Machine-tool builders need a servo motor for feed axes. They buy it through an online catalogue, both for new machines and as single spares sent by parcel. A spare must bolt into existing machines and plug into their cables. Most returned motors have been wetted by coolant or have lost their position signal. The motor must therefore keep coolant out, and its position unit must be exchangeable in the machine with hand tools, without electrical realignment to the rotor.

The motor runs in both directions, in any mounting position, on a thick steel plate in air of up to 40 °C. The axis must know its position at switch-on, including the turns made while the power was off; the machine supplies 5 V, and 6 V from a backup battery.

The maker builds electric motors. Its press frees only one piece at each stroke.

| Item | Target or limit |
|---|---|
| Yearly volume | 30,000 |
| Torque | 20 N m continuous at standstill, 55 N m peak |
| Speed and power | 3,000 rpm, 3 kW continuous |
| Supply | three-phase servo amplifier, 400 V class |
| Shaft load | 1,960 N radial at mid-length of the shaft end, with 590 N axial |
| Bearing life at that load and 3,000 rpm | at least 10,000 h |
| Length behind the flange face | at most 225 mm |
| Reach on the connector side | at most 145 mm from the axis |
| Mass | at most 22 kg |
| Protection | IP65 |
| Mounting | 174 mm square flange, 114.3 h6 pilot 4 mm high, four M12 bolts on a 200 mm circle |
| Shaft end | 35 mm, plain, 79 mm from the flange face |
| Power connector | MS3102 shell, insert 22-22 |
| Signal connector | sealed JN2 type, ten contacts |

---

Distances along the axis are measured from the flange face toward the rear.

**1. The shaft load sets the bearings**

The radial load acts 39.5 mm in front of the flange. With bearing centres at 21.5 and 144 mm, the front one carries 1,960 × 183.5 / 122.5 = 2,940 N and the rear one 980 N.

A 6308 (40 × 90 × 23) has a dynamic rating of about 42 kN, so it lasts (42 / 2.94)³ = 2,900 million turns, or about 16,000 h at 3,000 rpm. The 590 N of thrust and the wave washer's 190 N make 0.27 of its radial load, too little to count in this sum for a C3 bearing. A 6208, at about 32.5 kN, gives 7,500 h and misses the target. The lightly loaded rear takes a 6206.

The front bearing locates the shaft in both directions. The rear one slides in its seat against a wave washer, so a warm shaft can grow.

**2. Eight poles fit the iron inside 174 mm**

The bore is 110 mm and the stack 75 mm long. At 20 N m the force at the bore is 20 / 0.055 = 364 N on 0.0259 m², or 14 kPa. That is reasonable for a motor without a fan.

I estimate 1.7 mWb per pole. Half of it returns through the 13.1 mm of iron behind the slots, at 0.00085 / (0.0131 × 0.075) = 0.87 T. Four poles with the same gap field would double this to 1.73 T before any current flows, so eight poles win.

Thirty-six slots don't line up with all eight poles at once, which softens cogging. Eighteen coils fill the slots with one coil side each, so no two phases share a slot. Each coil has 21 turns and six make a phase: 126 turns.

- Torque constant: 1.5 × 4 × 126 × 0.945 × 0.0017 × √2 = 1.7 N m/A, so 20 N m needs 12 A.
- Voltage at 3,000 rpm: about 310 V between lines without load, which leaves some room under 400 V for the winding's drop.

Magnets glued on the rotor's surface would need a band, and that adds to the 0.6 mm air gap. I bury sixteen flat NdFeB magnets in the laminations instead. Petal-shaped pole faces smooth the field.

**3. The stack is the housing**

A cast or drawn casing is easy to seal. But a 4 mm wall takes nearly a third of the iron behind the slots and puts another joint in the heat's path. I leave it out and make the laminations octagonal, 173.2 mm across flats. The eight corners have room for four M6 tie bolts, two locating dowels and two spring pins that earth the sheets.

At 6 kN per bolt and a friction of 0.1, the joint holds 4 × 6,000 × 0.1 × 0.085 = 204 N m against the 55 N m peak.

Each bracket sits on two dowels. In the sheets one dowel has a round hole and the other a slot pointing at it, so hole spacing can't jam the joint. This spends a little of the air gap. The stack's edges now have to keep coolant out, by bonding varnish, sealant and paint.

**4. The front bearing goes inside the end turns**

The end turns start about 20 mm behind the flange and the bearing ends at 33 mm. Putting one behind the other would use at least 13 of the 22 mm of spare length. The bracket's hub therefore reaches into the ring of copper.

The brackets are die-cast A380, which helps the mass. Warmed by 75 °C, an aluminium seat of 94 mm outgrows steel by about 0.07 mm. The bearing therefore sits in a C45 sleeve, shrunk in with 0.10 mm of grip, and 0.03 mm remains when hot. The tolerances of both diameters must add up to less. A screwed keeper clamps the outer ring against the sleeve's shoulder and carries the shaft seal.

**5. The rear opens wider than the rotor**

With a closed rear bracket, the leads would have to be soldered and laid before the housing is shut. I leave a 112 mm opening for the 108.8 mm rotor and close it with a steel bearing holder. The stator can then be bolted up, wired and tested before any magnet comes near it.

**6. The position unit has its own bearings**

A code disc on the motor's shaft would be shorter. But it would share that shaft's end play, and an exchange would open the optics. I choose a closed optical unit with its own spindle on two 688 bearings, driven through an Oldham slider. Sprung tongues take up the slider's backlash.

Four M4 screws release the unit and a dowel lets it go on one way only. The shaft's coupling slot is cut square to the rotor's keyway, so any unit suits any motor. The slider can also engage half a turn round. With four pole pairs that is two whole electrical cycles, so commutation is unaffected. The machine's own zero must be taught again after any exchange, because a new unit hasn't counted the earlier turns.

A magnet and two sensors are to count turns on the backup supply. The sensors and the board's circuit aren't in the model yet.

**7. Connectors and coolant**

The power receptacle stands on a pedestal 106.5 mm from the axis. Its solder cups reach 13 mm inward, and the pedestal leaves room there for the leads to bend clear of the end turns. The barrel ends at 128 mm.

A lip seal of 38 × 55 × 7 runs on the shaft with its open side toward the machine. O-rings seal keeper, cover and position unit. Flat gaskets seal the cap and both receptacles. The tie bolts lie outside the cover's O-ring, so they get bonded washers.

No cable crosses to the rotor. The winding's thermistor reaches the position unit through a blind-mating plug, which parts when the unit is lifted off.

**Making 30,000 a year**

- Brackets, rear cover and encoder base: die-cast A380 with draft, and 0.5 mm of stock where machined. Side slides form the brackets' lifting-eye holes.
- Stator and rotor sheets, 150 each: stamped from 0.5 mm M400-50A. The press frees one piece a stroke, so rotor sheets need their own strip and the stator's centre is scrap.
- Shaft: turned C45, ground between centres, hardened under the seal.
- Sleeve, keeper and holder: forged C45, turned.
- Encoder cap: moulded PBT-GF30. Slider: moulded PPS-GF40.
- Slot liners and separators: die-cut polyester film faced with aramid paper, folded hot. Wedges: cut from formed strip.
- Bought: bearings, seals, magnets, receptacles, code disc, lamp, fasteners.

**Assembly and service**

1. Bond the rotor core, key it to the shaft, tighten the nut, balance it and press on the rear bearing.
2. Shrink the sleeve into the front bracket. Bond, line, wind and impregnate the stator.
3. Bolt the stator between the brackets, solder the leads and fit the power receptacle.
4. Stand the rotor on its rear shaft end and lower the housing over it on guides. Press on the front bearing by its inner ring.
5. Fit the rear holder with its wave washer, then snap ring, keeper and cover.
6. Set in the slider and screw on the position unit, which was built and closed in a clean room.

In service the position unit comes off from the rear. The shaft seal is renewed from the front with the motor off the machine.

**Check against the brief**

| Target | Verdict |
|---|---|
| 30,000 a year | dies and moulds suit it; not costed |
| 20 N m continuous | to be tested; the winding is estimated at 140 °C, in class F insulation |
| 55 N m peak | key at 55,000 / 22.5 / (3 × 56) = 15 MPa, of about 100 allowed, and tie joint at 204 N m hold; magnetic peak to be tested |
| 3,000 rpm, 3 kW | to be tested in 40 °C air |
| 400 V class | about 310 V without load; not shown under load, where the drop at 3 kW must be worked out; flux to be tested |
| 1,960 N and 590 N | met by the shaft: bending at the snap ring's groove is 1,960 × 49.5 / 5,177 = 19 MPa, or 75 with a notch factor of 4, against a fatigue strength of about 250; cast brackets to be tested |
| 10,000 h | met by calculation for fatigue, about 16,000 h; grease life when hot to be worked out |
| 225 mm length | met, 202.5 mm plus the label |
| 145 mm reach | met, 128 mm |
| 22 kg | estimated at 18 to 19.5 kg; to be weighed |
| IP65 | to be tested |
| Flange, pilot, bolts | met as drawn: 174 mm; 114.3 mm, 4 mm high; four 13.5 mm holes on 200 mm |
| Shaft end | 79 mm met, but open: the 35 mm diameter runs for 71 mm, then rises to 38 mm for the seal; buyers must say whether their hubs reach further, which would need a 35 mm seal |
| Power and signal connectors | types met; contact orders to be checked against the machine's cables |
| Position after power-off | sensors and circuit to be added, then to be tested on 5 V and 6 V |
| Exchange of the position unit | met: four screws, no electrical realignment |
| Both directions, any position | to be tested, also shaft up under coolant |
| Spares by parcel | packing to be designed and drop-tested |

The weak spots are the painted stack as a coolant barrier and the position unit's heat. Nothing insulates that unit from the motor. I estimate 85 °C at its board, whose plugs are rated for 105 °C. This must be measured at full load before release.

design.py (build123d, millimetres) builds the pieces and their assembly, and ends with product, the parts list, where each made piece names the folder of its shop programs. Its other words: bodies: what moves as one, the first standing still; joins: how the copies of a body hold; joints: a tree, each at 0 in the pose drawn; cables: drawn only; order: each copy with the way it comes from, and how far; show: about six seconds of the product at work; stands: false if it is held, hung or bolted down; mounted: what a wall, door or bench holds; in_place: wound, tied or threaded where it sits; yearly: how many are made in a year; spec: the ratings, loads, sizes and flows of such a product; drives: what moves each axis. Part 1 of 3:

FILE: design.py
"""Flange-mounted AC servo motor: 174 mm frame, 20 N m, 3000 rpm, with an optical absolute encoder.

Every piece is drawn with z along the shaft, from the flange toward the encoder, and x toward the receptacles.
"""
from math import atan, cos, degrees, hypot, radians, sin, sqrt, tan

from build123d import *


# ---- Body
FLANGE, FLANGE_T, FLANGE_CLIP = 174, 9, 11
BODY = 173.2  # across the flats of the stack
FRONT_L, STACK_L, REAR_L, COVER_L = 42, 75, 45, 9
WALL = 3.5  # of both brackets
STOCK = 0.5  # on cast faces that are machined
DRAFT, BORE_DRAFT = 2, 1.5
EDGE = 0.5  # lead-in chamfers
SEAM = 0.3  # edge break at the body's seams, on the flange face and round the encoder's seat
CORNER = 22.5  # from a flat of the octagon to its corner
TIE_R, TIE_D, TIE_L, TIE_HOLE, TIE_DEPTH = 85, 6, 120, 6.6, 14
TIE_BOSS, TIE_CBORE, TIE_SINK, TIE_SEAL = 12, 11, 12, (6.7, 10, 1)
PIN_D, PIN_L, PIN_WALL, PIN_GRIP, PIN_BOSS = 6, 85, 1.2, 0.06, 10  # ISO 8752, driven flush with the stack's front
STACK_DOWEL = (PIN_D, 24)  # two in each bracket centre it on the stack; every dowel has half its length in a reamed hole
DOWEL_PLAY, DOWEL_SLIDE = 0.02, 1  # in the stack: one dowel has a round hole, the other a slot that points at it
LUG_THREAD, LUG_BLEND, LUG_EDGE = 8, 2.5, 1
LUG_DEPTH, LUG_PAD = 16, 14  # eye bolts to DIN 580 (shank 13) and JIS B 1168 (15) seat on their collars; a pad backs the hole
LUG_CORE = (5, 17.5)  # across, deep
TIE_CORE, PIN_CORE, COVER_CORE = (3.6, 14), (4.1, 26), (2.9, 13)  # cored leads: across, deep
CAST_BLEND, COVER_BLEND = 0.6, 0.5  # inside corners of the castings

# ---- Front bracket
PILOT, PILOT_H = 114.3, 4  # 114.3 h6 of the 174 frame
MOUNT_PCD, MOUNT_HOLE = 200, 13.5  # four M12 bolts
MOUNT_BOSS, MOUNT_BOSS_H, MOUNT_BLEND, SPANNER_ROOM = 28, 17, 4, 26
FRONT_LUG_Y, FRONT_LUG_Z, FRONT_LUG_R = 50, 20.5, 9.5
FRONT_WEB, FRONT_HUB, FRONT_HUB_END = 6, 103, 33
RIB, FRONT_RIB_TOP = 4, 16
LUG_POCKET, LUG_POCKET_AT, LUG_POCKET_DEPTH = 9, (77.5, 52), 13  # cored into the flange's face
BOSS_POCKET, BOSS_POCKET_DEPTH = 6, 22  # likewise
RECESS_FROM, RECESS_TO, RECESS_DEPTH, RECESS_LAND, MOUNT_PAD = 83.5, 113.3, 4, 2.5, 22  # of the flange's corners
CORNER_SLOT, CORNER_SLOT_R = (4, 25, 13), 87.5  # width, length, depth
LUG_PIN, LUG_PIN_X, LUG_PIN_OFF, LUG_PIN_PAST = 3.6, 83, 8.5, 5.5  # a cored hole beside each lug's thread
FRONT_PIN_X = 81.5  # in the front lugs it opens within the flange's recess
FRONT_BEARING = (40, 90, 23)  # 6308
FRONT_BEARING_Z = 10

# ---- Bearing keeper, bearing sleeve and shaft seal
KEEPER_D, KEEPER_FACE, KEEPER_SEAT, KEEPER_BORE, KEEPER_LIP = 109, -3.5, 4, 78, 48
KEEPER_PCD, KEEPER_NOTCH, KEEPER_SCREW_Z, KEEPER_SCREW_L, KEEPER_TAP, KEEPER_BOSS_Z = 101, 8, 0.3, 16, 11, 21
KEEPER_RING, KEEPER_RING_Z = 87, 7.2
SLEEVE_D, SLEEVE_FLANGE, SLEEVE_SHOULDER, SLEEVE_LIP = 94, 2, 79, 2.5
SLEEVE_GRIP = 0.1  # of which the bracket outgrows 0.07 at 100 C
SLEEVE_Z = KEEPER_SEAT + 0.5  # the keeper stands off the sleeve, so that its screws clamp the bearing's outer ring through steel alone
KEEPER_FLOOR = SLEEVE_Z + SLEEVE_FLANGE
SEAL, SEAL_GRIP = (38, 55, 7), 0.25
SEAL_BACK = KEEPER_FACE + SEAL[2]  # its open side faces the machine
CORD, GROOVE_W, GROOVE_DEPTH, STRETCH = 2, 2.7, 1.5, 1.01  # all O-rings; those in faces sit stretched, which keeps them in their grooves

# ---- Rear bracket, from its face on the stack
REAR_PARTING = 25
REAR_LUG_Y, REAR_LUG_R = 52.5, 10
PEDESTAL, PEDESTAL_TOP, PEDESTAL_R, PEDESTAL_KNEE, PEDESTAL_FLARE = 42.5, 106.5, 4, 97, 2.2
PEDESTAL_BORE, PEDESTAL_BORE_R = 35, 12.5
ROTOR_GATE, DISH_D, DISH_FLOOR, DISH_WALL = 112, 141, 38, 4  # the opening for the rotor
HOLDER_PCD, HOLDER_BOSS, HOLDER_BOSS_Z = 123, 10, 29
EARTH_ANGLE, EARTH_BOSS_Z, TERMINAL_T, WASHER_T = 135, 31, 0.8, 0.5
COVER_RING, LEAD_SLOT, LEAD_SLOT_R = 146, 4, 68  # the thermistor's leads pass the holder's rim in the slot

# ---- Rear bearing holder, from the face that it bears on
REAR_BEARING = (30, 62, 16)  # 6206
REAR_BEARING_Z = 136
HOLDER_D, HOLDER_T, HOLDER_SPIGOT, HOLDER_HUB, HOLDER_HUB_L, HOLDER_LIP = 134, 3.5, 3, 71, 20, 36
HOLDER_WINDOW, HOLDER_WINDOW_R, HOLDER_WINDOWS, HOLDER_SCREW_L = 14, 45.5, 8, 12
WAVE, WAVE_FITTED, WAVE_PRESS = (52, 62.1, 0.6, 4), 3, 0.3  # bore, outside, thickness, waves: it is split, and clings in the bearing's seat

# ---- Rear cover
COVER_SCREW_R, COVER_CBORE, COVER_SINK, COVER_SCREW_L, COVER_TAP = 86.5, 9.5, 5.1, 16, 14
COVER_WALL, COVER_RIB, COVER_SPIGOT, COVER_SPIGOT_BORE = 3, (145, 155), 7, 28  # the spigot centres the cover in the bearing holder
SEAT_H, SEAT_MARGIN = 1, 0.6
ENCODER_PILOT, ENCODER_RING, ENCODER_BOSS, ENCODER_BOSS_Z, ENCODER_TAP = 24, 68, 9, -2, 8.2
LEAD_R, LEAD_ANGLE, PLUG_WINDOW, HEADER_WINDOW = 26, 90, (9, 5), (12.5, 7)  # for the thermistor's plug and header
HEADER_PIN, HEADER_PITCH, HEADER_TAIL, PLUG_NOSE, PLUG_TAIL = 0.8, 2.54, 2.5, 2.2, 7.5
ENCODER_DOWEL, ENCODER_DOWEL_HOLE = (3, 10), 3.1  # lets the encoder go on one way only

# ---- Stator
SHEET = 0.5  # both stacks are gauged under pressure to their length +-0.25, by the number of sheets
BORE, SLOTS, TOOTH, SLOT_MOUTH, SLOT_TOP, SLOT_BOTTOM, SLOT_R = 110, 36, 5, 2.6, 57, 73.5, 3.5
LINER_T, LINER_OUT, WEDGE_T, WEDGE_H = 0.25, 3, 0.35, 4
COIL_SPAN, COIL_TIERS, COIL_NECK, COIL_BEND = 5, (59.5, 66.5, 73.5), 10, 6
PAPER_T, PAPER_OVER, LACING = 0.25, 1, (0.3, 1.5)  # the papers stand over the crowns; the tape's thickness and width
BUNDLE = (6.4, 9.7, 1.5)  # a pressed end turn's section, which the wires fill to 77 %: radial, across, corner radius
THERMISTOR_ANGLE = 100  # on an inner coil's rear crown, between the coil's ends and the next stitch

# ---- Rotor
POLES, AIR_GAP, PETAL_R, PETAL_ANGLE = 8, 0.6, 30, 38
MAGNET, MAGNET_R, MAGNET_GLUE = (5, 32, 37), 45.5, 0.05
WINDOW_IN, WINDOW_OUT, WINDOW_W = 28.5, 42, 13
ROTOR_BORE, PLATE_D, PLATE_T, PLATE_HOLE, PLATE_HOLE_R = 45, 101, 2, 10, 36
KEY, KEY_SINK, KEYWAY_TOP = (14, 9, 70), 5.5, 26.4  # DIN 6885 A
COUNTER_W, COUNTER_TOP = 7, 24  # a notch opposite the keyway offsets what the key leaves empty
NUT_THREAD, NUT_PITCH, NUT_D, NUT_T = 40, 1.5, 58, 11  # KMK 8
NUT_DRAW = 1  # the core's seat ends short of the nut, which so clamps the shortest core

# ---- Shaft
SHAFT_D, SHAFT_OUT = 35, 79
SHAFT_THREAD, SHAFT_TAP = 8, 20
COLLAR, REAR_SHOULDER, STUB_D, SHAFT_END = 52, 36, 24, 159
SNAP_GROOVE, SNAP_T, SNAP_PLAY = 37.5, 1.75, 0.1  # DIN 471 - 40
JOURNAL_GRIP, HUB_GRIP, FLOAT_PLAY, HOLDER_PLAY, SLIP, PILOT_PLAY, GLUE_PLAY = 0.005, 0.015, 0.02, 0.07, 0.04, 0.03, 0.02  # on diameter

# ---- Oldham coupling
COUPLING_D, SLIDER_WEB, SLIDER_T, SLIDER_PLAY, SLIDER_CORE = 22, 7, 2, 0.5, (2.5, 8)
TONGUE_W, TONGUE_L, TONGUE_H = 6, 21, 3.5  # the slots are as wide and as deep
PRONG_T, PRONG_SLIT, PRONG_CLEAR, PRONG_PAD, PRONG_GRIP = 0.8, 1, 0.2, 1.2, 0.1
PIP, PIP_HOLE = (3.8, 5), (4.2, 9.5)  # centre the slider on the shaft until the encoder is on

# ---- Encoder
FOOT_SCREW, FOOT_R, FOOT_BLEND = (39.5, 24), 5, 4  # the foot is a cross, rounded about its eight screws
BASE_T, CAP_FOOT, CAP_H, CAP_FLATS, CAP_CORNER, CAP_EDGE, CAP_DRAFT = 5, 4, 25.5, 76, 3, 1.5, 1
CAP_BLEND, TOWER_BLEND = 2.5, 1
CAP_WALL = 2.4
TOWER_W, TOWER_CHANNEL, TOWER_SEAT, TOWER_LOW, TOWER_SLOPE = 9.8, 6.4, 5.5, 9, 57
ENCODER_SCREW_L, ENCODER_HEAD_HOLE, CAP_SCREW_L = 12, 7.6, 10
BLOCK_X, BLOCK_W, BLOCK_H = 40.2, 38, 24.8
PANEL, PANEL_X = (12, 60, 0.3), -14.5
LABEL, LABEL_X, LABEL_T = (20, 50), 8, 0.1
RATING_LABEL = (45, 60)
CAP_GASKET_T, CAP_GASKET_FITTED, CAP_GASKET_W = 1.5, 1.2, 3.5
SPINDLE_BEARING, SPINDLE_COLLAR, SPINDLE_SHOULDER = (8, 16, 5), 10, 13.5  # 688
SPACER_L, SPACER_D, SPINDLE_WAVE = 2, 11.8, (12, 15.7, 0.2, 3)  # the spacer centres the spring that preloads both bearings
BASE_HUB, BASE_HUB_TOP, BASE_PILOT_H, BASE_RIM = 22, 10, 3, (65, 70.4, 1.5)
POST_R, POST_D, POST_TOP, POST_TAP, POST_ANGLES = 28, 5.5, 17, 6, (45, 180, 315)
BOARD_DOWEL, DOWEL_ANGLES = (2, 8), (135, 225)
LAMP_BOARD, LAMP_Y, LAMP_SCREW, LAMP_POST, LAMP_Z, LAMP_TAP = (28, 15.5, 1), -21, 10.5, 5, 7, 4.7
LAMP_CAN, LAMP_RIM, LAMP_LENS, LAMP_LEAD, LAMP_PITCH = (4.7, 4.4), (5.4, 0.4), (4, 1.2), 0.45, 2.54  # TO-46 with a lens: across, high
DISC, TRACK_R, DISC_Z, DISC_PLAY = (39, 12, 1), 17.5, 14.5, 0.2  # the play lets the tracks be centred before the disc is bonded
HUB_D, HUB_FLANGE, HUB_SOCKET, HUB_TOP, HUB_SCREW_L = 20, 2.5, 3, 19, 12
TURN_MAGNET, TURN_SENSOR_R = (8, 12, 3), 10  # counts the turns while the lamp is dark
BOARD_D, BOARD_HOLE, BOARD_FLAT, BOARD_T, BOARD_NOTCH, NOTCH_W = 64, 14, 25, 1.6, 22, 8
SOCKET, SOCKET_SHIFT, PLUG_OUT = (5.35, 4.3), 0.8, 2  # Molex Pico-Clasp, 1 mm pitch: depth, height
SIGNAL_SOCKET, THERMISTOR_SOCKET, LAMP_SOCKET, LAMP_INLET = (18, 0), (-11.5, 24.5), (-11.5, -24.5), (0, -3.5)

# ---- Receptacles
POWER_FLANGE, POWER_FLANGE_T, POWER_HOLES, POWER_THREAD = 41.3, 3.2, 31.75, 34.9  # MS3102 size 22, 1-3/8-18 UNEF
POWER_PITCH, POWER_BARREL, POWER_TAP, POWER_SCREW_L = 25.4 / 18, 17.5, 7.2, 10
POWER_MOUTH, POWER_FLOOR, POWER_BACK, POWER_BACK_L, GASKET_T, GASKET_FITTED = 29, 3, 31.7, 7, 1, 0.8
CONTACT_D, CONTACT_PITCH, CONTACT_TIP, CONTACT_CUP = 3.6, 10.5, 14.5, 13  # insert 22-22
SIGNAL_PLATE, SIGNAL_Z, SIGNAL_BARREL, SIGNAL_BARREL_L, SIGNAL_SCREWS = (35, 20, 2), 14.5, 14.5, 6.5, (29, 13)
SIGNAL_WINDOW, SIGNAL_BACK_L, SIGNAL_GASKET_T, SIGNAL_FITTED, SIGNAL_PILOT = 12.5, 5, 0.5, 0.4, (1.7, 6.2)
SIGNAL_RIB, SIGNAL_SCREW_L = (6, 5), 8
CLEARANCE = {2: 2.4, 2.5: 2.9, 3: 3.4, 4: 4.5, 5: 5.5}  # ISO 273, medium

# ---- Places along the axis, from the flange face
Z_REAR = FRONT_L + STACK_L
Z_HOLDER = Z_REAR + DISH_FLOOR
Z_COVER = Z_REAR + REAR_L
Z_BASE = Z_COVER + COVER_L + SEAT_H
Z_CAP = Z_BASE + BASE_T
Z_SLIDER = SHAFT_END + SLIDER_PLAY
Z_NUT = Z_REAR + PLATE_T
LAMINATIONS = round(STACK_L / SHEET)
SLOT_PITCH = 360 / SLOTS
FRONT_DRAFT = degrees(atan((FLANGE - BODY) / 2 / FRONT_L))
END_TURN = COIL_NECK + COIL_BEND + BUNDLE[1] / 2
SPINDLE_END = Z_SLIDER + SLIDER_T + SLIDER_PLAY - Z_BASE
SPINDLE_CLAMP = 2 * SPINDLE_BEARING[2] + SPACER_L - BASE_PILOT_H


def turned(point, angle):
    """A point (x, y, ...) turned about the axis."""
    x, y, *rest = point
    c, s = cos(radians(angle)), sin(radians(angle))
    return (x * c - y * s, x * s + y * c, *rest)


def ring(point, count, start=0):
    """A point repeated evenly round the axis."""
    return [turned(point, start + 360 * k / count) for k in range(count)]


def both_sides(half):
    """An outline that is symmetric about x, from its corners below the x axis."""
    return [*half, *[(x, -y, *rest) for x, y, *rest in reversed(half) if y]]


MOUNT_HOLES = ring((MOUNT_PCD / 2, 0), 4, 45)
TIE_BOLTS = ring((TIE_R, 0), 4, CORNER)
PIN_HOLES = ring((TIE_R, 0), 4, -CORNER)
DOWELS, PINS = PIN_HOLES[::2], PIN_HOLES[1::2]
KEEPER_SCREWS = ring((KEEPER_PCD / 2, 0), 4, 45)
HOLDER_SCREWS = ring((HOLDER_PCD / 2, 0), 4, 90 - CORNER)
EARTH_SCREW = turned((HOLDER_PCD / 2, 0), EARTH_ANGLE)
COVER_SCREWS = ring((COVER_SCREW_R, 0), 4, -CORNER)
CAP_SCREWS = ring(FOOT_SCREW, 4)
ENCODER_SCREWS = [(x, -y) for x, y in CAP_SCREWS]
LEAD_WAY = turned((LEAD_R, 0), LEAD_ANGLE)
POSTS, DOWEL_POSTS = ([turned((POST_R, 0), angle) for angle in angles] for angles in (POST_ANGLES, DOWEL_ANGLES))
ENCODER_KEY = POSTS[0]
LAMP_SCREWS = [(side * LAMP_SCREW, LAMP_Y) for side in (-1, 1)]
POWER_SCREWS = ring((POWER_HOLES / 2, POWER_HOLES / 2), 4)
CONTACTS = ring((CONTACT_PITCH / 2, CONTACT_PITCH / 2), 4)
SIGNAL_HOLES = [(a * SIGNAL_SCREWS[0] / 2, b * SIGNAL_SCREWS[1] / 2) for a in (-1, 1) for b in (-1, 1)]
UP = (Align.CENTER, Align.CENTER, Align.MIN)
DOWN = (Align.CENTER, Align.CENTER, Align.MAX)


# ================================================================ Sketches and features that pieces share
def outline(corners):
    """A face through corners (x, y) or (x, y, radius)."""
    with BuildSketch() as sketch:
        Polygon(*[corner[:2] for corner in corners])
        for x, y, *radius in corners:
            if radius:
                fillet(sketch.vertices().sort_by_distance((x, y, 0))[0], radius[0])
    face = sketch.face()
    return face if face.normal_at().Z > 0 else -face


def octagon(flats, *radius):
    return ring((flats / 2, flats / 2 * tan(radians(CORNER)), *radius), 8)


def square(side, start=0):
    return ring((side / 2, side / 2), 4, start)


def box_corners(length, width, radius):
    return both_sides([(-length / 2, -width / 2, radius), (length / 2, -width / 2, radius)])


def foot_corners(margin=0):
    """The cross-shaped foot of the encoder."""
    far, near = (size + FOOT_R + margin for size in FOOT_SCREW)
    arm = [(far, -near, FOOT_R + margin), (far, near, FOOT_R + margin), (near, near, FOOT_BLEND - margin)]
    return [turned(corner, 90 * k) for k in range(4) for corner in arm]


def drafted(face, z0, z1, angle=DRAFT, blend=0.0):
    """The face at z0, drawn to z1 and narrowing by the draft angle; blend rounds the far edge."""
    with BuildPart() as prism:
        extrude(face.moved(Pos(0, 0, z0)), amount=z1 - z0)
        walls = prism.faces().filter_by(lambda wall: abs(wall.normal_at().Z) < 0.01)
        draft(walls, Plane(origin=(0, 0, z0), z_dir=(0, 0, z1 - z0)), angle)
        if blend:
            fillet(prism.edges().group_by(Axis.Z)[-1 if z1 > z0 else 0], blend)
    return prism.part


def revolved(profile):
    """A solid of revolution through corners (r, z) or (r, z, radius)."""
    with BuildPart() as solid:
        with BuildSketch(Plane.XZ):
            add(outline(profile))
        revolve(axis=Axis.Z)
    return solid.part


def lean(height, angle=DRAFT):
    return abs(height) * tan(radians(angle))


def boss(d, z0, z1, angle=DRAFT, *blend):
    """A drafted boss or core pin from z0 to z1, d across at z1, where it may be rounded."""
    return revolved([(0, z0), (d / 2 + lean(z1 - z0, angle), z0), (d / 2, z1, *blend), (0, z1)])


def hole(d, z0, z1, mouth=0.0):
    """A hole from its mouth at z0 to z1, with a chamfer."""
    way = 1 if z1 > z0 else -1
    lip = [(d / 2 + mouth, z0), (d / 2, z0 + way * mouth)] if mouth else [(d / 2, z0)]
    return revolved([(0, z0 - way), (d / 2 + mouth, z0 - way), *lip, (d / 2, z1), (0, z1)])


COARSE = {2: 0.4, 2.5: 0.45, 3: 0.5, 4: 0.7, 5: 0.8, 6: 1, 8: 1.25}
TAP_DRILL = {2: 1.6, 2.5: 2.05, 3: 2.5, 4: 3.3, 5: 4.2, 6: 5, 8: 6.8}
MOUTH, RUN_OUT, REAM_ROOM, REAM_STOCK, POINT = 0.3, 2, 1, 0.2, 140  # chamfer; pitches under a tap; room under a reamer and its stock; drill point


def drill_tip(d):
    return d / 2 / tan(radians(POINT / 2))


def blind_hole(d, drill, z, depth, room):
    """A tapped or reamed hole from z, with the drill's run-out and point under it. The depth has the sign of its way."""
    way = 1 if depth > 0 else -1
    floor = z + depth + way * room
    return revolved([(0, z - way), (d / 2 + MOUTH, z - way), (d / 2 + MOUTH, z), (d / 2, z + way * MOUTH), (d / 2, z + depth),
                     (drill / 2, z + depth), (drill / 2, floor), (0, floor + way * drill_tip(drill))])


def tapped(d, z, depth):
    return blind_hole(d, TAP_DRILL[d], z, depth, RUN_OUT * COARSE[d])


def lug_core(lug):
    """The side pin that cores a lifting lug."""
    return lug * boss(LUG_CORE[0], 1, -LUG_CORE[1], 2, 1)


def lug_pad(lug, floor):
    """Thickens the wall behind a lug's thread, from the floor of the bracket's room."""
    x, y, z = lug.from_local_coords((0, 0, -LUG_DEPTH))
    return Pos(x, y) * boss(LUG_PAD, floor, z + (LUG_PAD if z > floor else -LUG_PAD) / 2, DRAFT, 3)


def pilot_stock(d, z, height):
    """A pilot under the face at z with its stock, blended into that face."""
    r, root, end = d / 2 + STOCK, z - STOCK, z - height - STOCK
    return revolved([(0, root + 1), (r + 2, root + 1), (r + 2, root), (r + lean(height), root, CAST_BLEND), (r, end), (0, end)])


def dowel_hole(dowel, z, way):
    d, length = dowel
    return blind_hole(d, d - REAM_STOCK, z, way * length / 2, REAM_ROOM)


def groove_middle(bore):
    return (STRETCH * bore + GROOVE_W) / 2


def face_groove(bore, z):
    """The groove of an O-ring in a face that looks up."""
    return tube(STRETCH * bore, STRETCH * bore + 2 * GROOVE_W, z - GROOVE_DEPTH, z + 1)


def lead_window(size, z0, z1):
    """The core for the thermistor's plug or header, of this size at z1."""
    return Pos(*LEAD_WAY) * drafted(outline(box_corners(*(s + 2 * lean(z1 - z0, 4) for s in size), 1.5)), z0, z1, 4)


def side(x, y, z):
    """A plane on the +x or -x side that looks outward, with its own x along y."""
    way = 1 if x > 0 else -1
    return Plane(origin=(x, y, z), x_dir=(0, way, 0), z_dir=(way, 0, 0))


def bracket_room():
    """The room for the end turns where a bracket meets the stack: an octagon less its eight screw bosses."""
    with BuildSketch() as room:
        add(outline(octagon(BODY - 2 * WALL)))
        for places, d in ((TIE_BOLTS, TIE_BOSS), (PIN_HOLES, PIN_BOSS)):
            with Locations(*places):
                Circle(d / 2, mode=Mode.SUBTRACT)
        fillet(room.vertices(), 3)
    return room.face()


def flat_piece(corners, thickness, holes=(), windows=()):
    """A piece cut from sheet: its outline, round holes (x, y, d) and windows."""
    with BuildPart() as piece:
        with BuildSketch():
            add(outline(corners))
            for x, y, d in holes:
                with Locations((x, y)):
                    Circle(d / 2, mode=Mode.SUBTRACT)
            for window in windows:
                add(outline(window), mode=Mode.SUBTRACT)
        extrude(amount=thickness)
    return piece.part


# ================================================================ Front bracket
FRONT_LUGS = [side(way * (FLANGE / 2 - lean(FRONT_LUG_Z, FRONT_DRAFT)), way * FRONT_LUG_Y, FRONT_LUG_Z) for way in (1, -1)]
FRONT_BORE = [  # from the pilot's face inward
    (KEEPER_D / 2 + EDGE, -PILOT_H), (KEEPER_D / 2, EDGE - PILOT_H), (KEEPER_D / 2, KEEPER_FLOOR),
    (SLEEVE_D / 2 + EDGE, KEEPER_FLOOR), (SLEEVE_D / 2, KEEPER_FLOOR + 2 * EDGE), (SLEEVE_D / 2, FRONT_HUB_END + 1)]
FRONT_PILOT = [(PILOT / 2 - EDGE, -PILOT_H), (PILOT / 2, EDGE - PILOT_H), (PILOT / 2, 0)]


def front_lugs(slants):
    """Two lifting lugs, blended into the slanted faces and scooped out for the spanner."""
    top, far = FRONT_LUG_Z + FRONT_LUG_R, FRONT_LUG_Y + FRONT_LUG_R
    with BuildPart() as lugs:
        add(slants)
        for way in (1, -1):
            with BuildSketch(side(way * FRONT_LUG_Y, 0, 0)):
                add(outline([(0, 0), (far + lean(FRONT_LUG_Z), 0), (far - lean(FRONT_LUG_R), top, FRONT_LUG_R), (0, top)]))
            extrude(amount=FLANGE / 2)
            fillet(lugs.edges(Select.NEW).filter_by(lambda e: e.center().Z > 1 and abs(e.center().Y) > 1), LUG_BLEND)
        with Locations(*MOUNT_HOLES[::2]):
            add(boss(SPANNER_ROOM, FRONT_L, MOUNT_BOSS_H - 1), mode=Mode.SUBTRACT)
    return lugs.part


def mount_boss():
    """A bolt boss on the flange, about +x, that flows into the slanted face."""
    root, half = BODY / 2 - 0.8, MOUNT_BOSS / 2
    with BuildPart() as pad:
        add(drafted(outline(both_sides([(root - 3, -half - 2 * MOUNT_BLEND), (root, -half - 2 * MOUNT_BLEND), (root, -half, MOUNT_BLEND),
                                        (MOUNT_PCD / 2 + half, -half, half - 0.1)])), FLANGE_T - 1, MOUNT_BOSS_H))
        fillet(pad.edges().group_by(Axis.Z)[-1].filter_by(lambda e: e.center().X > root - 1), 0.8)
    return pad.part


def flange_pockets():
    """Cores in the flange's face that thin the lugs, the bolt bosses and the screw bosses."""
    mouth = -STOCK - 1
    width, length, depth = CORNER_SLOT
    slot = Pos(CORNER_SLOT_R, 0) * drafted(outline(box_corners(width + 2 * lean(depth, 3), length, width / 2)), mouth, depth, 3, 1)
    tip = (FLANGE / 2 - RECESS_LAND) * sqrt(2)
    with BuildSketch() as corner:
        add(outline(both_sides([(RECESS_FROM, RECESS_FROM - tip, 2), (RECESS_TO, RECESS_TO - tip, 2)])))
        with Locations((MOUNT_PCD / 2, 0)):
            Circle(MOUNT_PAD / 2, mode=Mode.SUBTRACT)
    recess = drafted(corner.face(), mouth, RECESS_DEPTH, 5, 0.5)
    return [*[Pos(*at) * boss(LUG_POCKET, mouth, LUG_POCKET_DEPTH, 3, 1.5) for at in ring(LUG_POCKET_AT, 2)],
            *[Pos(*at) * boss(LUG_PIN, mouth, FRONT_LUG_Z + LUG_PIN_PAST, BORE_DRAFT) for at in ring((FRONT_PIN_X, FRONT_LUG_Y - LUG_PIN_OFF), 2)],
            *[Pos(*at) * boss(BOSS_POCKET, mouth, BOSS_POCKET_DEPTH, DRAFT, 1.5) for at in (*TIE_BOLTS, *PIN_HOLES)],
            *[Rot(0, 0, 45 + 90 * k) * core for k in range(4) for core in (recess, slot)]]


def front_casting():
    face, end = -STOCK, FRONT_L + STOCK
    slants = drafted(outline(square(FLANGE, 45)), face, end, FRONT_DRAFT)
    with BuildPart() as casting:
        # Slanted faces, flange and its four bolt bosses
        add(slants)
        add(drafted(outline(square(1.5 * FLANGE)), face, FLANGE_T))
        with PolarLocations(0, 4, 45):
            add(mount_boss())
        fillet(casting.edges().filter_by(lambda e: abs(e.center().Z - FLANGE_T) < 0.01 and e.center().length < 0.72 * FLANGE), 1)
        add(front_lugs(slants))
        # The four flats and the clipped corners; the lugs' edges are rounded
        clipped = [turned(corner, 90 * k) for k in range(4) for corner in ((FLANGE / 2, FLANGE / 2 - FLANGE_CLIP), (FLANGE / 2 - FLANGE_CLIP, FLANGE / 2))]
        add(drafted(outline(clipped), face, end, FRONT_DRAFT), mode=Mode.INTERSECT)
        on_flats = casting.edges().filter_by(lambda e: abs(e.center().X) > BODY / 2 and e.center().X * e.center().Y > 0)
        fillet(on_flats.filter_by_position(Axis.Z, FLANGE_T + 1, FRONT_LUG_Z + FRONT_LUG_R + LUG_BLEND), LUG_EDGE)
        # Room for the end turns, bearing hub, ribs and screw bosses
        add(drafted(bracket_room(), end, FRONT_WEB, BORE_DRAFT, 1.5) - [lug_pad(lug, FRONT_WEB - 1) for lug in FRONT_LUGS], mode=Mode.SUBTRACT)
        foot = FRONT_HUB / 2 + lean(FRONT_HUB_END - FRONT_BEARING_Z, BORE_DRAFT)
        add(revolved([(0, 0), (foot + 10, 0), (foot + 10, FRONT_WEB), (foot, FRONT_BEARING_Z + 2, 3), (FRONT_HUB / 2, FRONT_HUB_END, 1.5), (0, FRONT_HUB_END)]))
        rib = outline([(FRONT_BEARING[1] / 2, -RIB / 2), (BODY / 2 - 2, -RIB / 2), (BODY / 2 - 2, RIB / 2), (FRONT_BEARING[1] / 2, RIB / 2)])
        with PolarLocations(0, 8):
            add(drafted(rib, FRONT_WEB - 1, FRONT_RIB_TOP, blend=1.2))
        fillet(casting.edges(Select.NEW), CAST_BLEND)
        with Locations(*KEEPER_SCREWS):
            add(boss(7.5, FRONT_WEB - 1, KEEPER_BOSS_Z, DRAFT, 1.5))
        # Pilot, cored bores and cored bolt holes
        add(pilot_stock(PILOT, 0, PILOT_H))
        seat = KEEPER_FLOOR - STOCK
        add(boss(KEEPER_D - 2 * STOCK - 2 * lean(KEEPER_FLOOR + PILOT_H), -PILOT_H - 1, seat, DRAFT, CAST_BLEND), mode=Mode.SUBTRACT)
        add(boss(SLEEVE_D - 2 * STOCK - 2 * lean(FRONT_HUB_END - seat, 1), seat - 1, FRONT_HUB_END + 1, 1), mode=Mode.SUBTRACT)
        with Locations(*MOUNT_HOLES):
            add(boss(MOUNT_HOLE - 2.5, MOUNT_BOSS_H + 1, face - 1, 2.5), mode=Mode.SUBTRACT)
        with Locations(*TIE_BOLTS, *PIN_HOLES):
            add(boss(TIE_CORE[0], end + 1, FRONT_L - TIE_CORE[1], 2.5), mode=Mode.SUBTRACT)
        add([*flange_pockets(), *map(lug_core, FRONT_LUGS)], mode=Mode.SUBTRACT)
    return casting.part


def make_front_bracket():
    with BuildPart() as bracket:
        add(front_casting())
        # Flange face, pilot, keeper recess and the sleeve's seat, turned in one chucking
        add(revolved([(0, -PILOT_H - 2), (0, FRONT_BORE[-1][1]), *FRONT_BORE[::-1], *FRONT_PILOT, (FLANGE, 0), (FLANGE, -PILOT_H - 2)]), mode=Mode.SUBTRACT)
        split(bisect_by=Plane.XY.offset(FRONT_L), keep=Keep.BOTTOM)
        chamfer(bracket.faces().sort_by(Axis.Z)[-1].outer_wire().edges(), SEAM)
        with Locations(*MOUNT_HOLES):
            add(hole(MOUNT_HOLE, MOUNT_BOSS_H, -1, EDGE), mode=Mode.SUBTRACT)
        # The flange face's rim, pockets and bolt holes are broken
        on_face = bracket.faces().filter_by(Plane.XY).filter_by_position(Axis.Z, -SEAM, SEAM).edges()
        chamfer(on_face.filter_by(lambda e: (e @ 0).length > PILOT / 2 + 1), SEAM)
        with Locations(*TIE_BOLTS):
            add(tapped(TIE_D, FRONT_L, -TIE_DEPTH), mode=Mode.SUBTRACT)
        with Locations(*DOWELS):
            add(dowel_hole(STACK_DOWEL, FRONT_L, -1), mode=Mode.SUBTRACT)
        with Locations(*KEEPER_SCREWS):
            add(tapped(4, KEEPER_FLOOR, KEEPER_TAP), mode=Mode.SUBTRACT)
        with Locations(*FRONT_LUGS):
            add(tapped(LUG_THREAD, 0, -LUG_DEPTH), mode=Mode.SUBTRACT)
    return bracket.part


# ================================================================ Rear bracket
REAR_LUGS = [side(way * FLANGE / 2, -way * REAR_LUG_Y, REAR_PARTING) for way in (1, -1)]
POWER_SEAT = side(PEDESTAL_TOP, 0, REAR_PARTING)
REAR_BORE = [  # from the cover's face inward
    (DISH_D / 2 + EDGE, REAR_L), (DISH_D / 2, REAR_L - EDGE), (DISH_D / 2, DISH_FLOOR),
    (ROTOR_GATE / 2 + EDGE, DISH_FLOOR), (ROTOR_GATE / 2, DISH_FLOOR - EDGE), (ROTOR_GATE / 2, HOLDER_BOSS_Z - 1)]


def rear_prism(start):
    """A square prism, widest at the parting and drafted both ways."""
    with BuildPart() as prism:
        for z, flats in ((-STOCK, BODY), (REAR_PARTING, FLANGE), (REAR_L + STOCK, BODY)):
            with BuildSketch(Plane.XY.offset(z)):
                add(outline(square(flats, start)))
        loft(ruled=True)
    return prism.part


def pedestal():
    """The power receptacle's pedestal, flared at the top over the cover."""
    half, slim = PEDESTAL / 2, PEDESTAL / 2 - lean(PEDESTAL / 2, 1)
    with BuildPart() as block:
        for x, back in ((BODY / 2 - 2, half - PEDESTAL_FLARE), (PEDESTAL_KNEE, half - PEDESTAL_FLARE), (PEDESTAL_TOP + STOCK, half)):
            with BuildSketch(side(x, 0, REAR_PARTING)):
                add(outline([(-slim, -half, PEDESTAL_R), (slim, -half, PEDESTAL_R), (half, 0), (slim, back, PEDESTAL_R), (-slim, back, PEDESTAL_R), (-half, 0)]))
        loft(ruled=True)
    return block.part


def pedestal_core():
    """The way for the power leads, which a slide forms."""
    depth = PEDESTAL_TOP - BODY / 2 + WALL + 2
    return POWER_SEAT * drafted(outline(box_corners(PEDESTAL_BORE, PEDESTAL_BORE, PEDESTAL_BORE_R)), 2, -depth, BORE_DRAFT)


def rear_lug_pins():
    """Core pins that thin the lugs from the stack's side."""
    pin = boss(LUG_PIN, REAR_PARTING - REAR_LUG_R - LUG_BLEND, REAR_PARTING + LUG_PIN_PAST, BORE_DRAFT)
    return [Pos(*at) * pin for at in ring((LUG_PIN_X, LUG_PIN_OFF - REAR_LUG_Y), 2)]


def rear_casting():
    face, end, under = -STOCK, REAR_L + STOCK, DISH_FLOOR - DISH_WALL
    with BuildPart() as casting:
        # Slanted faces with two lifting lugs, the four flats, the pedestal
        add(rear_prism(45))
        for way in (1, -1):
            with BuildSketch(side(way * REAR_LUG_Y, 0, REAR_PARTING)):
                SlotOverall(2 * (REAR_LUG_Y + REAR_LUG_R), 2 * REAR_LUG_R)
                split(bisect_by=Plane.YZ, keep=Keep.BOTTOM)
            extrude(amount=FLANGE / 2)
            fillet(casting.edges(Select.NEW).filter_by(lambda e: abs(e.center().Y) > 1), LUG_BLEND)
        add(rear_prism(0), mode=Mode.INTERSECT)
        add(pedestal())
        fillet(casting.edges(Select.NEW), CAST_BLEND)
        # Room for the end turns and the dished rear wall
        add(drafted(bracket_room(), face, REAR_L - DISH_WALL, BORE_DRAFT, 1.5) - [lug_pad(lug, REAR_L) for lug in REAR_LUGS], mode=Mode.SUBTRACT)
        dish = DISH_D / 2 + DISH_WALL
        add(revolved([(0, under), (dish - 0.5, under, 2), (dish, REAR_L - DISH_WALL, 1.5), (dish + 2, REAR_L - DISH_WALL), (dish + 2, REAR_L - 1), (0, REAR_L - 1)]))
        rib = outline([(HOLDER_PCD / 2, -RIB / 2), (TIE_R, -RIB / 2), (TIE_R, RIB / 2), (HOLDER_PCD / 2, RIB / 2)])
        with PolarLocations(0, 8, CORNER):
            add(drafted(rib, REAR_L - 2, under - 3))
        fillet(casting.edges(Select.NEW), CAST_BLEND)
        with Locations(*TIE_BOLTS):
            add(boss(TIE_CBORE + 3.5, REAR_L - 2, REAR_L - TIE_SINK - 2.5))
        with Locations(*HOLDER_SCREWS):
            add(boss(HOLDER_BOSS, under + 1, HOLDER_BOSS_Z))
        with Locations(EARTH_SCREW):
            add(boss(HOLDER_BOSS - 1, under + 1, EARTH_BOSS_Z - STOCK))
        fillet(casting.edges(Select.NEW), CAST_BLEND)
        add(boss(DISH_D - 3 * STOCK, end + 1, DISH_FLOOR + STOCK, DRAFT, CAST_BLEND), mode=Mode.SUBTRACT)
        add(boss(ROTOR_GATE - 4 * STOCK, end, HOLDER_BOSS_Z - 1), mode=Mode.SUBTRACT)
        add([pedestal_core(), *rear_lug_pins(), *map(lug_core, REAR_LUGS)], mode=Mode.SUBTRACT)
        with Locations(*TIE_BOLTS):
            add(boss(TIE_HOLE, face - 1, REAR_L - TIE_SINK, BORE_DRAFT), mode=Mode.SUBTRACT)
            add(boss(TIE_CBORE, end + 1, REAR_L - TIE_SINK, 2.8), mode=Mode.SUBTRACT)
        with Locations(*PIN_HOLES):
            add(boss(PIN_CORE[0], face - 1, PIN_CORE[1], 1.3), mode=Mode.SUBTRACT)
        with Locations(*COVER_SCREWS):
            add(boss(COVER_CORE[0], end + 1, REAR_L - COVER_CORE[1], 1.7), mode=Mode.SUBTRACT)
    return casting.part


def make_rear_bracket():
    with BuildPart() as bracket:
        add(rear_casting())
        # Cover face, dish and rotor opening, turned in one chucking
        add(revolved([(0, REAR_L + 1), (PEDESTAL_KNEE - 1, REAR_L + 1), (PEDESTAL_KNEE - 1, REAR_L), *REAR_BORE, (0, REAR_BORE[-1][1])]), mode=Mode.SUBTRACT)
        split(bisect_by=Plane.XY, keep=Keep.TOP)
        chamfer(bracket.faces().sort_by(Axis.Z)[0].outer_wire().edges(), SEAM)
        split(bisect_by=POWER_SEAT, keep=Keep.BOTTOM)
        add(face_groove(COVER_RING, REAR_L), mode=Mode.SUBTRACT)
        with BuildSketch(Plane.XY.offset(REAR_L)):
            with PolarLocations(LEAD_SLOT_R - 10, 1, LEAD_ANGLE):
                SlotCenterToCenter(20, LEAD_SLOT)
        extrude(amount=DISH_FLOOR - DISH_WALL - 1 - REAR_L, mode=Mode.SUBTRACT)
        with Locations(*DOWELS, *PINS):
            add(dowel_hole(STACK_DOWEL, 0, 1), mode=Mode.SUBTRACT)
        with Locations(*COVER_SCREWS):
            add(tapped(5, REAR_L, -COVER_TAP), mode=Mode.SUBTRACT)
        with Locations(*HOLDER_SCREWS):
            add(hole(5, DISH_FLOOR, HOLDER_BOSS_Z - 1, MOUTH), mode=Mode.SUBTRACT)
        with Locations(EARTH_SCREW):
            add(hole(HOLDER_BOSS, EARTH_BOSS_Z - 1, EARTH_BOSS_Z), mode=Mode.SUBTRACT)  # a spot face, left bare
            add(hole(4, EARTH_BOSS_Z, DISH_FLOOR + 1, MOUTH), mode=Mode.SUBTRACT)
        with Locations(POWER_SEAT), Locations(*POWER_SCREWS):
            add(tapped(3, 0, -POWER_TAP), mode=Mode.SUBTRACT)
        with Locations(*REAR_LUGS):
            add(tapped(LUG_THREAD, 0, -LUG_DEPTH), mode=Mode.SUBTRACT)
    return bracket.part


# ================================================================ Rear cover
COVER_PILOT = HOLDER_LIP - PILOT_PLAY
COVER_STEP = [(COVER_PILOT / 2 - EDGE, -COVER_SPIGOT), (COVER_PILOT / 2, EDGE - COVER_SPIGOT), (COVER_PILOT / 2, Z_HOLDER + HOLDER_T + 1 - Z_COVER),
              (COVER_PILOT / 2 + 2, Z_HOLDER + HOLDER_T + 1 - Z_COVER)]


def cover_casting():
    rim, ceiling, seat = -STOCK, COVER_L - COVER_WALL, COVER_L + SEAT_H + STOCK
    inner, outer = (d / 2 for d in COVER_RIB)
    with BuildPart() as casting:
        add(drafted(outline(octagon(BODY, 2)), rim, COVER_L, BORE_DRAFT, 1))
        add(drafted(outline(foot_corners(SEAT_MARGIN)), COVER_L - 1, seat, 3))
        # Hollow, sealing rib, spigot, ribs and bosses
        with BuildSketch() as hollow:
            add(outline(octagon(BODY - 2 * COVER_WALL)))
            with Locations(*COVER_SCREWS):
                Circle(COVER_CBORE / 2 + 2, mode=Mode.SUBTRACT)
            fillet(hollow.vertices(), 2)
        add(drafted(hollow.face(), rim, ceiling, 4, 1), mode=Mode.SUBTRACT)
        add(revolved([(inner - 2, ceiling + 1), (inner - 2, ceiling), (inner - 0.5, ceiling, 1), (inner, rim),
                      (outer, rim), (outer + 0.4, ceiling, 1), (outer + 2, ceiling), (outer + 2, ceiling + 1)]))
        add(boss(HOLDER_LIP + 2 * STOCK, ceiling + 1, rim - COVER_SPIGOT))
        with PolarLocations(0, 4, degrees(atan(-FOOT_SCREW[1] / FOOT_SCREW[0]))):
            add(drafted(outline([(ENCODER_PILOT / 2, -1.5), (inner + 1, -1.5), (inner + 1, 1.5), (ENCODER_PILOT / 2, 1.5)]), ceiling + 1, ceiling - 3, 4))
        fillet(casting.edges(Select.NEW), COVER_BLEND)
        with Locations(*ENCODER_SCREWS):
            add(boss(ENCODER_BOSS - 1, ceiling + 1, ENCODER_BOSS_Z, 3))
        fillet(casting.edges(Select.NEW), COVER_BLEND)
        add(boss(COVER_SPIGOT_BORE, rim - COVER_SPIGOT - 1, ceiling, 3, 1), mode=Mode.SUBTRACT)
        add(boss(ENCODER_PILOT - 3 * STOCK, ceiling - 1, seat + 1, 3), mode=Mode.SUBTRACT)
        add(lead_window(PLUG_WINDOW, ceiling - 1, seat + 0.1), mode=Mode.SUBTRACT)
        with Locations(*COVER_SCREWS):
            add(boss(COVER_CBORE - 2 * lean(COVER_SINK, 4), COVER_L + 1, COVER_L - COVER_SINK, 4), mode=Mode.SUBTRACT)
            add(boss(CLEARANCE[5], rim - 1, COVER_L - COVER_SINK, 4), mode=Mode.SUBTRACT)
    return casting.part


def make_rear_cover():
    seat = COVER_L + SEAT_H
    with BuildPart() as cover:
        add(cover_casting())
        add(revolved([(0, -COVER_SPIGOT - 1), (0, -COVER_SPIGOT), *COVER_STEP, (COVER_STEP[-1][0], -COVER_SPIGOT - 1)]), mode=Mode.SUBTRACT)
        add(tube(COVER_RIB[0] - 4, 2 * FLANGE, -1, 0), mode=Mode.SUBTRACT)
        split(bisect_by=Plane.XY.offset(seat), keep=Keep.BOTTOM)
        # The rim and the encoder's seat are broken
        for z in (0, seat):
            level = cover.faces().filter_by(Plane.XY).filter_by_position(Axis.Z, z - SEAM, z + SEAM)
            chamfer(level.wires().sort_by(lambda wire: wire.bounding_box().diagonal)[-1].edges(), SEAM)
        add(hole(ENCODER_PILOT, seat, 0, EDGE), mode=Mode.SUBTRACT)
        add(face_groove(ENCODER_RING, seat), mode=Mode.SUBTRACT)
        with Locations(ENCODER_KEY):
            add(hole(ENCODER_DOWEL_HOLE, seat, COVER_L - COVER_WALL - 1, EDGE), mode=Mode.SUBTRACT)
        with Locations(*ENCODER_SCREWS):
            add(tapped(4, seat, -ENCODER_TAP), mode=Mode.SUBTRACT)
    return cover.part


# ================================================================ Encoder housing
BASE_STEP = [((ENCODER_PILOT - PILOT_PLAY) / 2 - EDGE, -BASE_PILOT_H), ((ENCODER_PILOT - PILOT_PLAY) / 2, EDGE - BASE_PILOT_H), ((ENCODER_PILOT - PILOT_PLAY) / 2, 0)]
BASE_SEAT = SPINDLE_BEARING[1] + GLUE_PLAY
BASE_BORE = [(BASE_SEAT / 2 + MOUTH, -BASE_PILOT_H), (BASE_SEAT / 2, MOUTH - BASE_PILOT_H), (BASE_SEAT / 2, SPINDLE_CLAMP),
             (SPINDLE_SHOULDER / 2, SPINDLE_CLAMP), (SPINDLE_SHOULDER / 2, BASE_HUB_TOP + 1)]
SIGNAL_SEAT = side(BLOCK_X, 0, SIGNAL_Z)


def base_casting():
    inner, outer, height = BASE_RIM[0] / 2, BASE_RIM[1] / 2, BASE_RIM[2]
    with BuildPart() as casting:
        add(drafted(outline(foot_corners()), -STOCK, BASE_T, BORE_DRAFT))
        # Pilot, bearing hub, the rim that centres the cap, and posts for both boards
        add(pilot_stock(ENCODER_PILOT, 0, BASE_PILOT_H))
        add(revolved([(0, 1), (BASE_HUB / 2 + 2, 1), (BASE_HUB / 2 + 2, BASE_T), (BASE_HUB / 2 + 0.3, BASE_T, 1), (BASE_HUB / 2, BASE_HUB_TOP), (0, BASE_HUB_TOP)]))
        add(revolved([(inner, BASE_T), (outer, BASE_T), (outer - 0.3, BASE_T + height), (inner + 0.3, BASE_T + height)]))
        with Locations(*POSTS, *DOWEL_POSTS):
            add(boss(POST_D, BASE_T - 1, POST_TOP + STOCK))
        fillet(casting.edges(Select.NEW), CAST_BLEND)
        with Locations(*LAMP_SCREWS):
            add(boss(LAMP_POST, BASE_T - 1, LAMP_Z, 4))
        fillet(casting.edges(Select.NEW), CAST_BLEND)
        add(boss(SPINDLE_BEARING[1] - 4 * STOCK, -BASE_PILOT_H - 1, SPINDLE_CLAMP - STOCK, 3), mode=Mode.SUBTRACT)
        add(boss(SPINDLE_SHOULDER - 3 * STOCK, SPINDLE_CLAMP - 1, BASE_HUB_TOP + 1, 4), mode=Mode.SUBTRACT)
        add(lead_window(HEADER_WINDOW, -1, BASE_T + 0.1), mode=Mode.SUBTRACT)
    return casting.part


def make_encoder_base():
    with BuildPart() as base:
        add(base_casting())
        add(revolved([(0, -BASE_PILOT_H - 1), (0, BASE_BORE[-1][1]), *BASE_BORE[::-1], *BASE_STEP, (CAP_FLATS, 0), (CAP_FLATS, -BASE_PILOT_H - 1)]), mode=Mode.SUBTRACT)
        split(bisect_by=Plane.XY.offset(POST_TOP), keep=Keep.BOTTOM)
        with Locations(*ENCODER_SCREWS):
            add(hole(CLEARANCE[4], BASE_T, -1), mode=Mode.SUBTRACT)
        with Locations(*CAP_SCREWS):
            add(hole(3, BASE_T, -1, MOUTH), mode=Mode.SUBTRACT)
        with Locations(*POSTS):
            add(tapped(2.5, POST_TOP, -POST_TAP), mode=Mode.SUBTRACT)
        with Locations(*LAMP_SCREWS):
            add(tapped(2, LAMP_Z, -LAMP_TAP), mode=Mode.SUBTRACT)
        with Locations(*DOWEL_POSTS):
            add(dowel_hole(BOARD_DOWEL, POST_TOP, -1), mode=Mode.SUBTRACT)
        with Locations(ENCODER_KEY):
            add(dowel_hole(ENCODER_DOWEL, 0, 1), mode=Mode.SUBTRACT)
    return base.part

def cap_room_corners(margin=0):
    """The cap's inside at its rim: an octagon with a bay behind the signal receptacle."""
    flats, bay = CAP_FLATS - 2 * CAP_WALL + 2 * margin, BLOCK_X - CAP_WALL + margin
    half = flats / sqrt(2) - bay
    return [*octagon(flats, 1.5 + margin)[1:-1], (bay, -half, 1.5 + margin), (bay, half, 1.5 + margin)]


def cap_tower():
    """A screw tower about its screw: a U-shaped wall that rises along -x to the cap."""
    reach = (CAP_H - 2 - TOWER_LOW) / tan(radians(TOWER_SLOPE))
    with BuildPart() as tower:
        add(drafted(outline(both_sides([(-reach - 2, -TOWER_W / 2), (TOWER_W / 2, -TOWER_W / 2, TOWER_W / 2 - 0.1)])), CAP_FOOT - 1, CAP_H, CAP_DRAFT / 2))
        channel = outline(both_sides([(-reach - 3, -TOWER_CHANNEL / 2 - 0.2), (TOWER_CHANNEL / 2 + 0.2, -TOWER_CHANNEL / 2 - 0.2, TOWER_CHANNEL / 2 + 0.1)]))
        add(drafted(channel, CAP_H + 1, TOWER_SEAT, CAP_DRAFT / 2), mode=Mode.SUBTRACT)
        with BuildSketch(Plane.XZ):
            Polygon((TOWER_W, TOWER_LOW), (TOWER_W, CAP_H + 1), (-2 * reach, CAP_H + 1), (-2 * reach, CAP_H - 2), (1 - reach, CAP_H - 2), (1, TOWER_LOW))
        extrude(amount=TOWER_W, both=True, mode=Mode.SUBTRACT)
    return tower.part


def make_encoder_cap():
    with BuildPart() as cap:
        add(drafted(outline(foot_corners()), 0, CAP_FOOT, CAP_DRAFT, 0.5))
        add(drafted(outline(octagon(CAP_FLATS, CAP_CORNER)), 1, CAP_H, CAP_DRAFT, CAP_EDGE))
        fillet(cap.edges(Select.NEW), CAP_BLEND)
        # Four screw towers, whose outer flanks flow into wall and foot
        for k, screw in enumerate(CAP_SCREWS):
            tower = Plane(Location((*screw, 0), 45 + 90 * k))
            add(tower * cap_tower())
            roots = cap.edges(Select.NEW).filter_by(lambda e: abs((middle := tower.to_local_coords(e.center())).Y) > TOWER_W / 2 - 0.4 and middle.X < 0)
            fillet(roots, TOWER_BLEND)
        # Block for the signal receptacle, with its flat seat
        add(drafted(outline([(BLOCK_X - 12, -BLOCK_W / 2), (BLOCK_X + 1, -BLOCK_W / 2, 2.5), (BLOCK_X + 1, BLOCK_W / 2, 2.5), (BLOCK_X - 12, BLOCK_W / 2)]), 1, BLOCK_H, CAP_DRAFT))
        with Locations((BLOCK_X, 0, CAP_FOOT)):
            Box(FOOT_R, BLOCK_W - 1, CAP_H, align=(Align.MIN, Align.CENTER, Align.MIN), mode=Mode.SUBTRACT)
        add(drafted(outline(box_corners(*PANEL[:2], 2)), CAP_H + 0.1, CAP_H - PANEL[2], 10).moved(Pos(PANEL_X, 0)), mode=Mode.SUBTRACT)
        # Room and gasket recess
        add(drafted(outline(cap_room_corners()), 0, CAP_H - CAP_WALL, CAP_DRAFT, 0.8), mode=Mode.SUBTRACT)
        add(drafted(outline(cap_room_corners(CAP_GASKET_W + 0.5)), 0, CAP_GASKET_FITTED), mode=Mode.SUBTRACT)
        # Two ribs keep the receptacle's screw holes blind
        rib = drafted(outline(box_corners(*SIGNAL_RIB, 1)), CAP_H - CAP_WALL + 0.5, CAP_FOOT + 1, CAP_DRAFT / 2)
        with Locations((BLOCK_X - SIGNAL_PILOT[1] - 1.2 + SIGNAL_RIB[0] / 2, 0)), GridLocations(0, SIGNAL_SCREWS[0], 1, 2):
            add(rib)
        with Locations(*ENCODER_SCREWS):
            add(boss(ENCODER_HEAD_HOLE, CAP_FOOT + 2, -1, CAP_DRAFT / 2), mode=Mode.SUBTRACT)
        with Locations(*CAP_SCREWS):
            add(boss(CLEARANCE[3], -1, TOWER_SEAT + 0.5, CAP_DRAFT / 2), mode=Mode.SUBTRACT)
        add(cap_side_pins(), mode=Mode.SUBTRACT)
    return cap.part


def cap_side_pins():
    """The signal receptacle's window, its pilot holes and a blind core in each rib, which a slide forms."""
    with BuildPart() as pins:
        with Locations(SIGNAL_SEAT):
            add(boss(SIGNAL_WINDOW, 1, -CAP_WALL - 1, CAP_DRAFT))
            with GridLocations(SIGNAL_SCREWS[0], SIGNAL_SCREWS[1] / 2, 2, 3):
                add(boss(SIGNAL_PILOT[0], 1, -SIGNAL_PILOT[1], CAP_DRAFT / 2))
    return pins.part


# ================================================================ Stator but for its rim
def slot_half(r):
    """Half the width of a slot at r: the teeth have parallel flanks."""
    half = radians(SLOT_PITCH / 2)
    return r * tan(half) - TOOTH / 2 / cos(half)


def slot_corners():
    """A slot about +x, run out into the bore."""
    return both_sides([(BORE / 2 - 2, -SLOT_MOUTH / 2), (SLOT_TOP, -SLOT_MOUTH / 2), (SLOT_TOP, -slot_half(SLOT_TOP)), (SLOT_BOTTOM, -slot_half(SLOT_BOTTOM), SLOT_R)])


def slot_inside(top, inset):
    """The slot from r = top to its bottom, less an inset on flanks and bottom."""
    flank = inset / cos(radians(SLOT_PITCH / 2))
    return both_sides([(top, flank - slot_half(top)), (SLOT_BOTTOM - inset, flank - slot_half(SLOT_BOTTOM - inset), SLOT_R - inset)])


STATOR_RIM = octagon(BODY, 1)
STATOR_HOLES = [*[(*at, TIE_HOLE) for at in TIE_BOLTS], *[(*at, PIN_D) for at in PINS]]
DOWEL_HOLE = STACK_DOWEL[0] + DOWEL_PLAY
STATOR_CENTRING = [(0, 0, BORE), (*DOWELS[0], DOWEL_HOLE)]
DOWEL_SLOT = [turned((TIE_R + way * DOWEL_SLIDE / 2, 0), 180 - CORNER) for way in (-1, 1)]  # the centres of its ends
STATOR_SLOTS = [[turned(corner, k * SLOT_PITCH) for corner in slot_corners()] for k in range(SLOTS)]
LINER_TOP = SLOT_TOP + 0.2


def make_stator_lamination():
    with BuildPart() as sheet:
        add(flat_piece(STATOR_RIM, SHEET, [*STATOR_CENTRING, *STATOR_HOLES], STATOR_SLOTS))
        with BuildSketch():
            SlotCenterPoint(DOWELS[1], DOWEL_SLOT[1], DOWEL_HOLE)
        extrude(amount=SHEET, mode=Mode.SUBTRACT)
    return sheet.part


def make_slot_liner():
    with BuildPart() as liner:
        with BuildSketch():
            add(outline(slot_inside(LINER_TOP, 0)))
            add(outline(slot_inside(LINER_TOP - 1, LINER_T)), mode=Mode.SUBTRACT)
        extrude(amount=STACK_L + 2 * LINER_OUT)
    return liner.part


def wedge_corners(inset):
    """The cap over a slot's mouth, from its base to the tips of its legs, less an inset."""
    flank, base, tip = (LINER_T + inset) / cos(radians(SLOT_PITCH / 2)), SLOT_TOP + inset, SLOT_TOP + WEDGE_H
    return [(base, flank - slot_half(base), 2 * WEDGE_T - inset), (tip, flank - slot_half(tip))]


def make_slot_wedge():
    """A U that laps inside the liner: the way from the wires round its legs to the iron is 3.8 long."""
    with BuildPart() as wedge:
        with BuildSketch():
            add(outline(both_sides([*wedge_corners(0), *wedge_corners(WEDGE_T)[::-1]])))
        extrude(amount=STACK_L + 2 * LINER_OUT)
    return wedge.part


def make_coil(tier):
    """21 turns of three 0.9 wires: two sides in slots, and at each end an arch at the radius of its tier."""
    half, top = COIL_SPAN * SLOT_PITCH / 2, STACK_L / 2
    lined = slot_inside(SLOT_TOP + WEDGE_T, LINER_T)
    in_slot = outline(both_sides([*wedge_corners(WEDGE_T), wedge_corners(0)[1], lined[1]]))
    at_mouth = outline([corner if len(corner) > 2 else (*corner, 1) for corner in lined])
    leg = outline(box_corners(*BUNDLE)).moved(Pos(tier, 0, top + COIL_NECK))
    elbow = Axis((0, -COIL_BEND, top + COIL_NECK), (1, 0, 0))
    with BuildPart() as quarter:
        extrude(in_slot, amount=top + LINER_OUT)
        loft([at_mouth.moved(Pos(0, 0, top + LINER_OUT)), leg], ruled=True)
        revolve(leg, elbow, 90)
        revolve(leg.rotate(elbow, 90), -Axis.Z, half)
    with BuildPart() as coil:
        add(quarter.part.rotate(Axis.Z, half))
        split(bisect_by=Plane.XZ, keep=Keep.BOTTOM)
        mirror(about=Plane.XZ)
        mirror(about=Plane.XY)
    return coil.part


def paper_bore(tier):
    return 2 * hypot(tier + BUNDLE[0] / 2, COIL_BEND)


def make_phase_paper(tier):
    """Insulates a tier's end turns from the next tier or the bracket."""
    return tube(paper_bore(tier), paper_bore(tier) + 2 * PAPER_T, COIL_NECK, END_TURN + PAPER_OVER)


SEPARATOR_W, SEPARATOR_H, SEPARATOR_FOOT = BUNDLE[0] + 0.2, END_TURN + PAPER_OVER, TOOTH / 2 - 0.2


def make_phase_separator():
    """Stands with its folded foot on a tooth between two coils of one tier, which are of different phases, and reaches from paper to paper."""
    half = PAPER_T / 2
    with BuildPart() as separator:
        with BuildSketch(Plane.YZ):
            add(outline([(-half, SEPARATOR_H), (-half, 0, 2 * PAPER_T), (SEPARATOR_FOOT, 0), (SEPARATOR_FOOT, PAPER_T), (half, PAPER_T, PAPER_T), (half, SEPARATOR_H)]))
        extrude(amount=SEPARATOR_W / 2, both=True)
    return separator.part


def make_lacing():
    """Tape that is stitched round all three tiers at the middle of each coil. Where it passes over a lead it is drawn straight."""
    thick, wide = LACING
    inner, outer, low, high = COIL_TIERS[0] - BUNDLE[0] / 2 - 0.02, paper_bore(COIL_TIERS[-1]) / 2 + PAPER_T, LINER_OUT + 1, END_TURN + PAPER_OVER
    with BuildPart() as stitch:
        with BuildSketch(Plane.XZ):
            with Locations(((inner + outer) / 2, (low + high) / 2)):
                Rectangle(outer - inner + 2 * thick, high - low + 2 * thick)
                Rectangle(outer - inner, high - low, mode=Mode.SUBTRACT)
        extrude(amount=wide / 2, both=True)
    with BuildPart() as lacing:
        add(tube(2 * outer - 2 * wide, 2 * outer, high, high + thick))
        with PolarLocations(0, SLOTS // 2, SLOT_PITCH / 2):
            add(stitch.part)
    return lacing.part


def make_thermistor():
    with BuildPart() as sensor:
        Box(4, 8, 2, align=UP)
        fillet(sensor.edges().filter_by(Axis.Z), 1.5)
    return sensor.part


# ================================================================ Rotor but for the shaft's end
ROTOR_R = BORE / 2 - AIR_GAP
KEY_Z = FRONT_L + STACK_L / 2
KEYWAY = both_sides([(ROTOR_BORE / 2 - 3, -KEY[0] / 2 - SLIP / 2), (KEYWAY_TOP, -KEY[0] / 2 - SLIP / 2, 0.3)])
COUNTER_NOTCH = both_sides([(3 - ROTOR_BORE / 2, -COUNTER_W / 2), (-COUNTER_TOP, -COUNTER_W / 2, 0.5)])
PLATE_KEYWAY = both_sides([(ROTOR_BORE / 2 - 3, -KEY[0] / 2 - EDGE), (KEYWAY_TOP + EDGE, -KEY[0] / 2 - EDGE, 1)])  # passes over the key
PLATE_KEYWAYS = [[turned(corner, angle) for corner in PLATE_KEYWAY] for angle in (0, 180)]  # two, for balance
PLATE_HOLES = [(*at, PLATE_HOLE) for at in ring((PLATE_HOLE_R, 0), POLES, CORNER)]
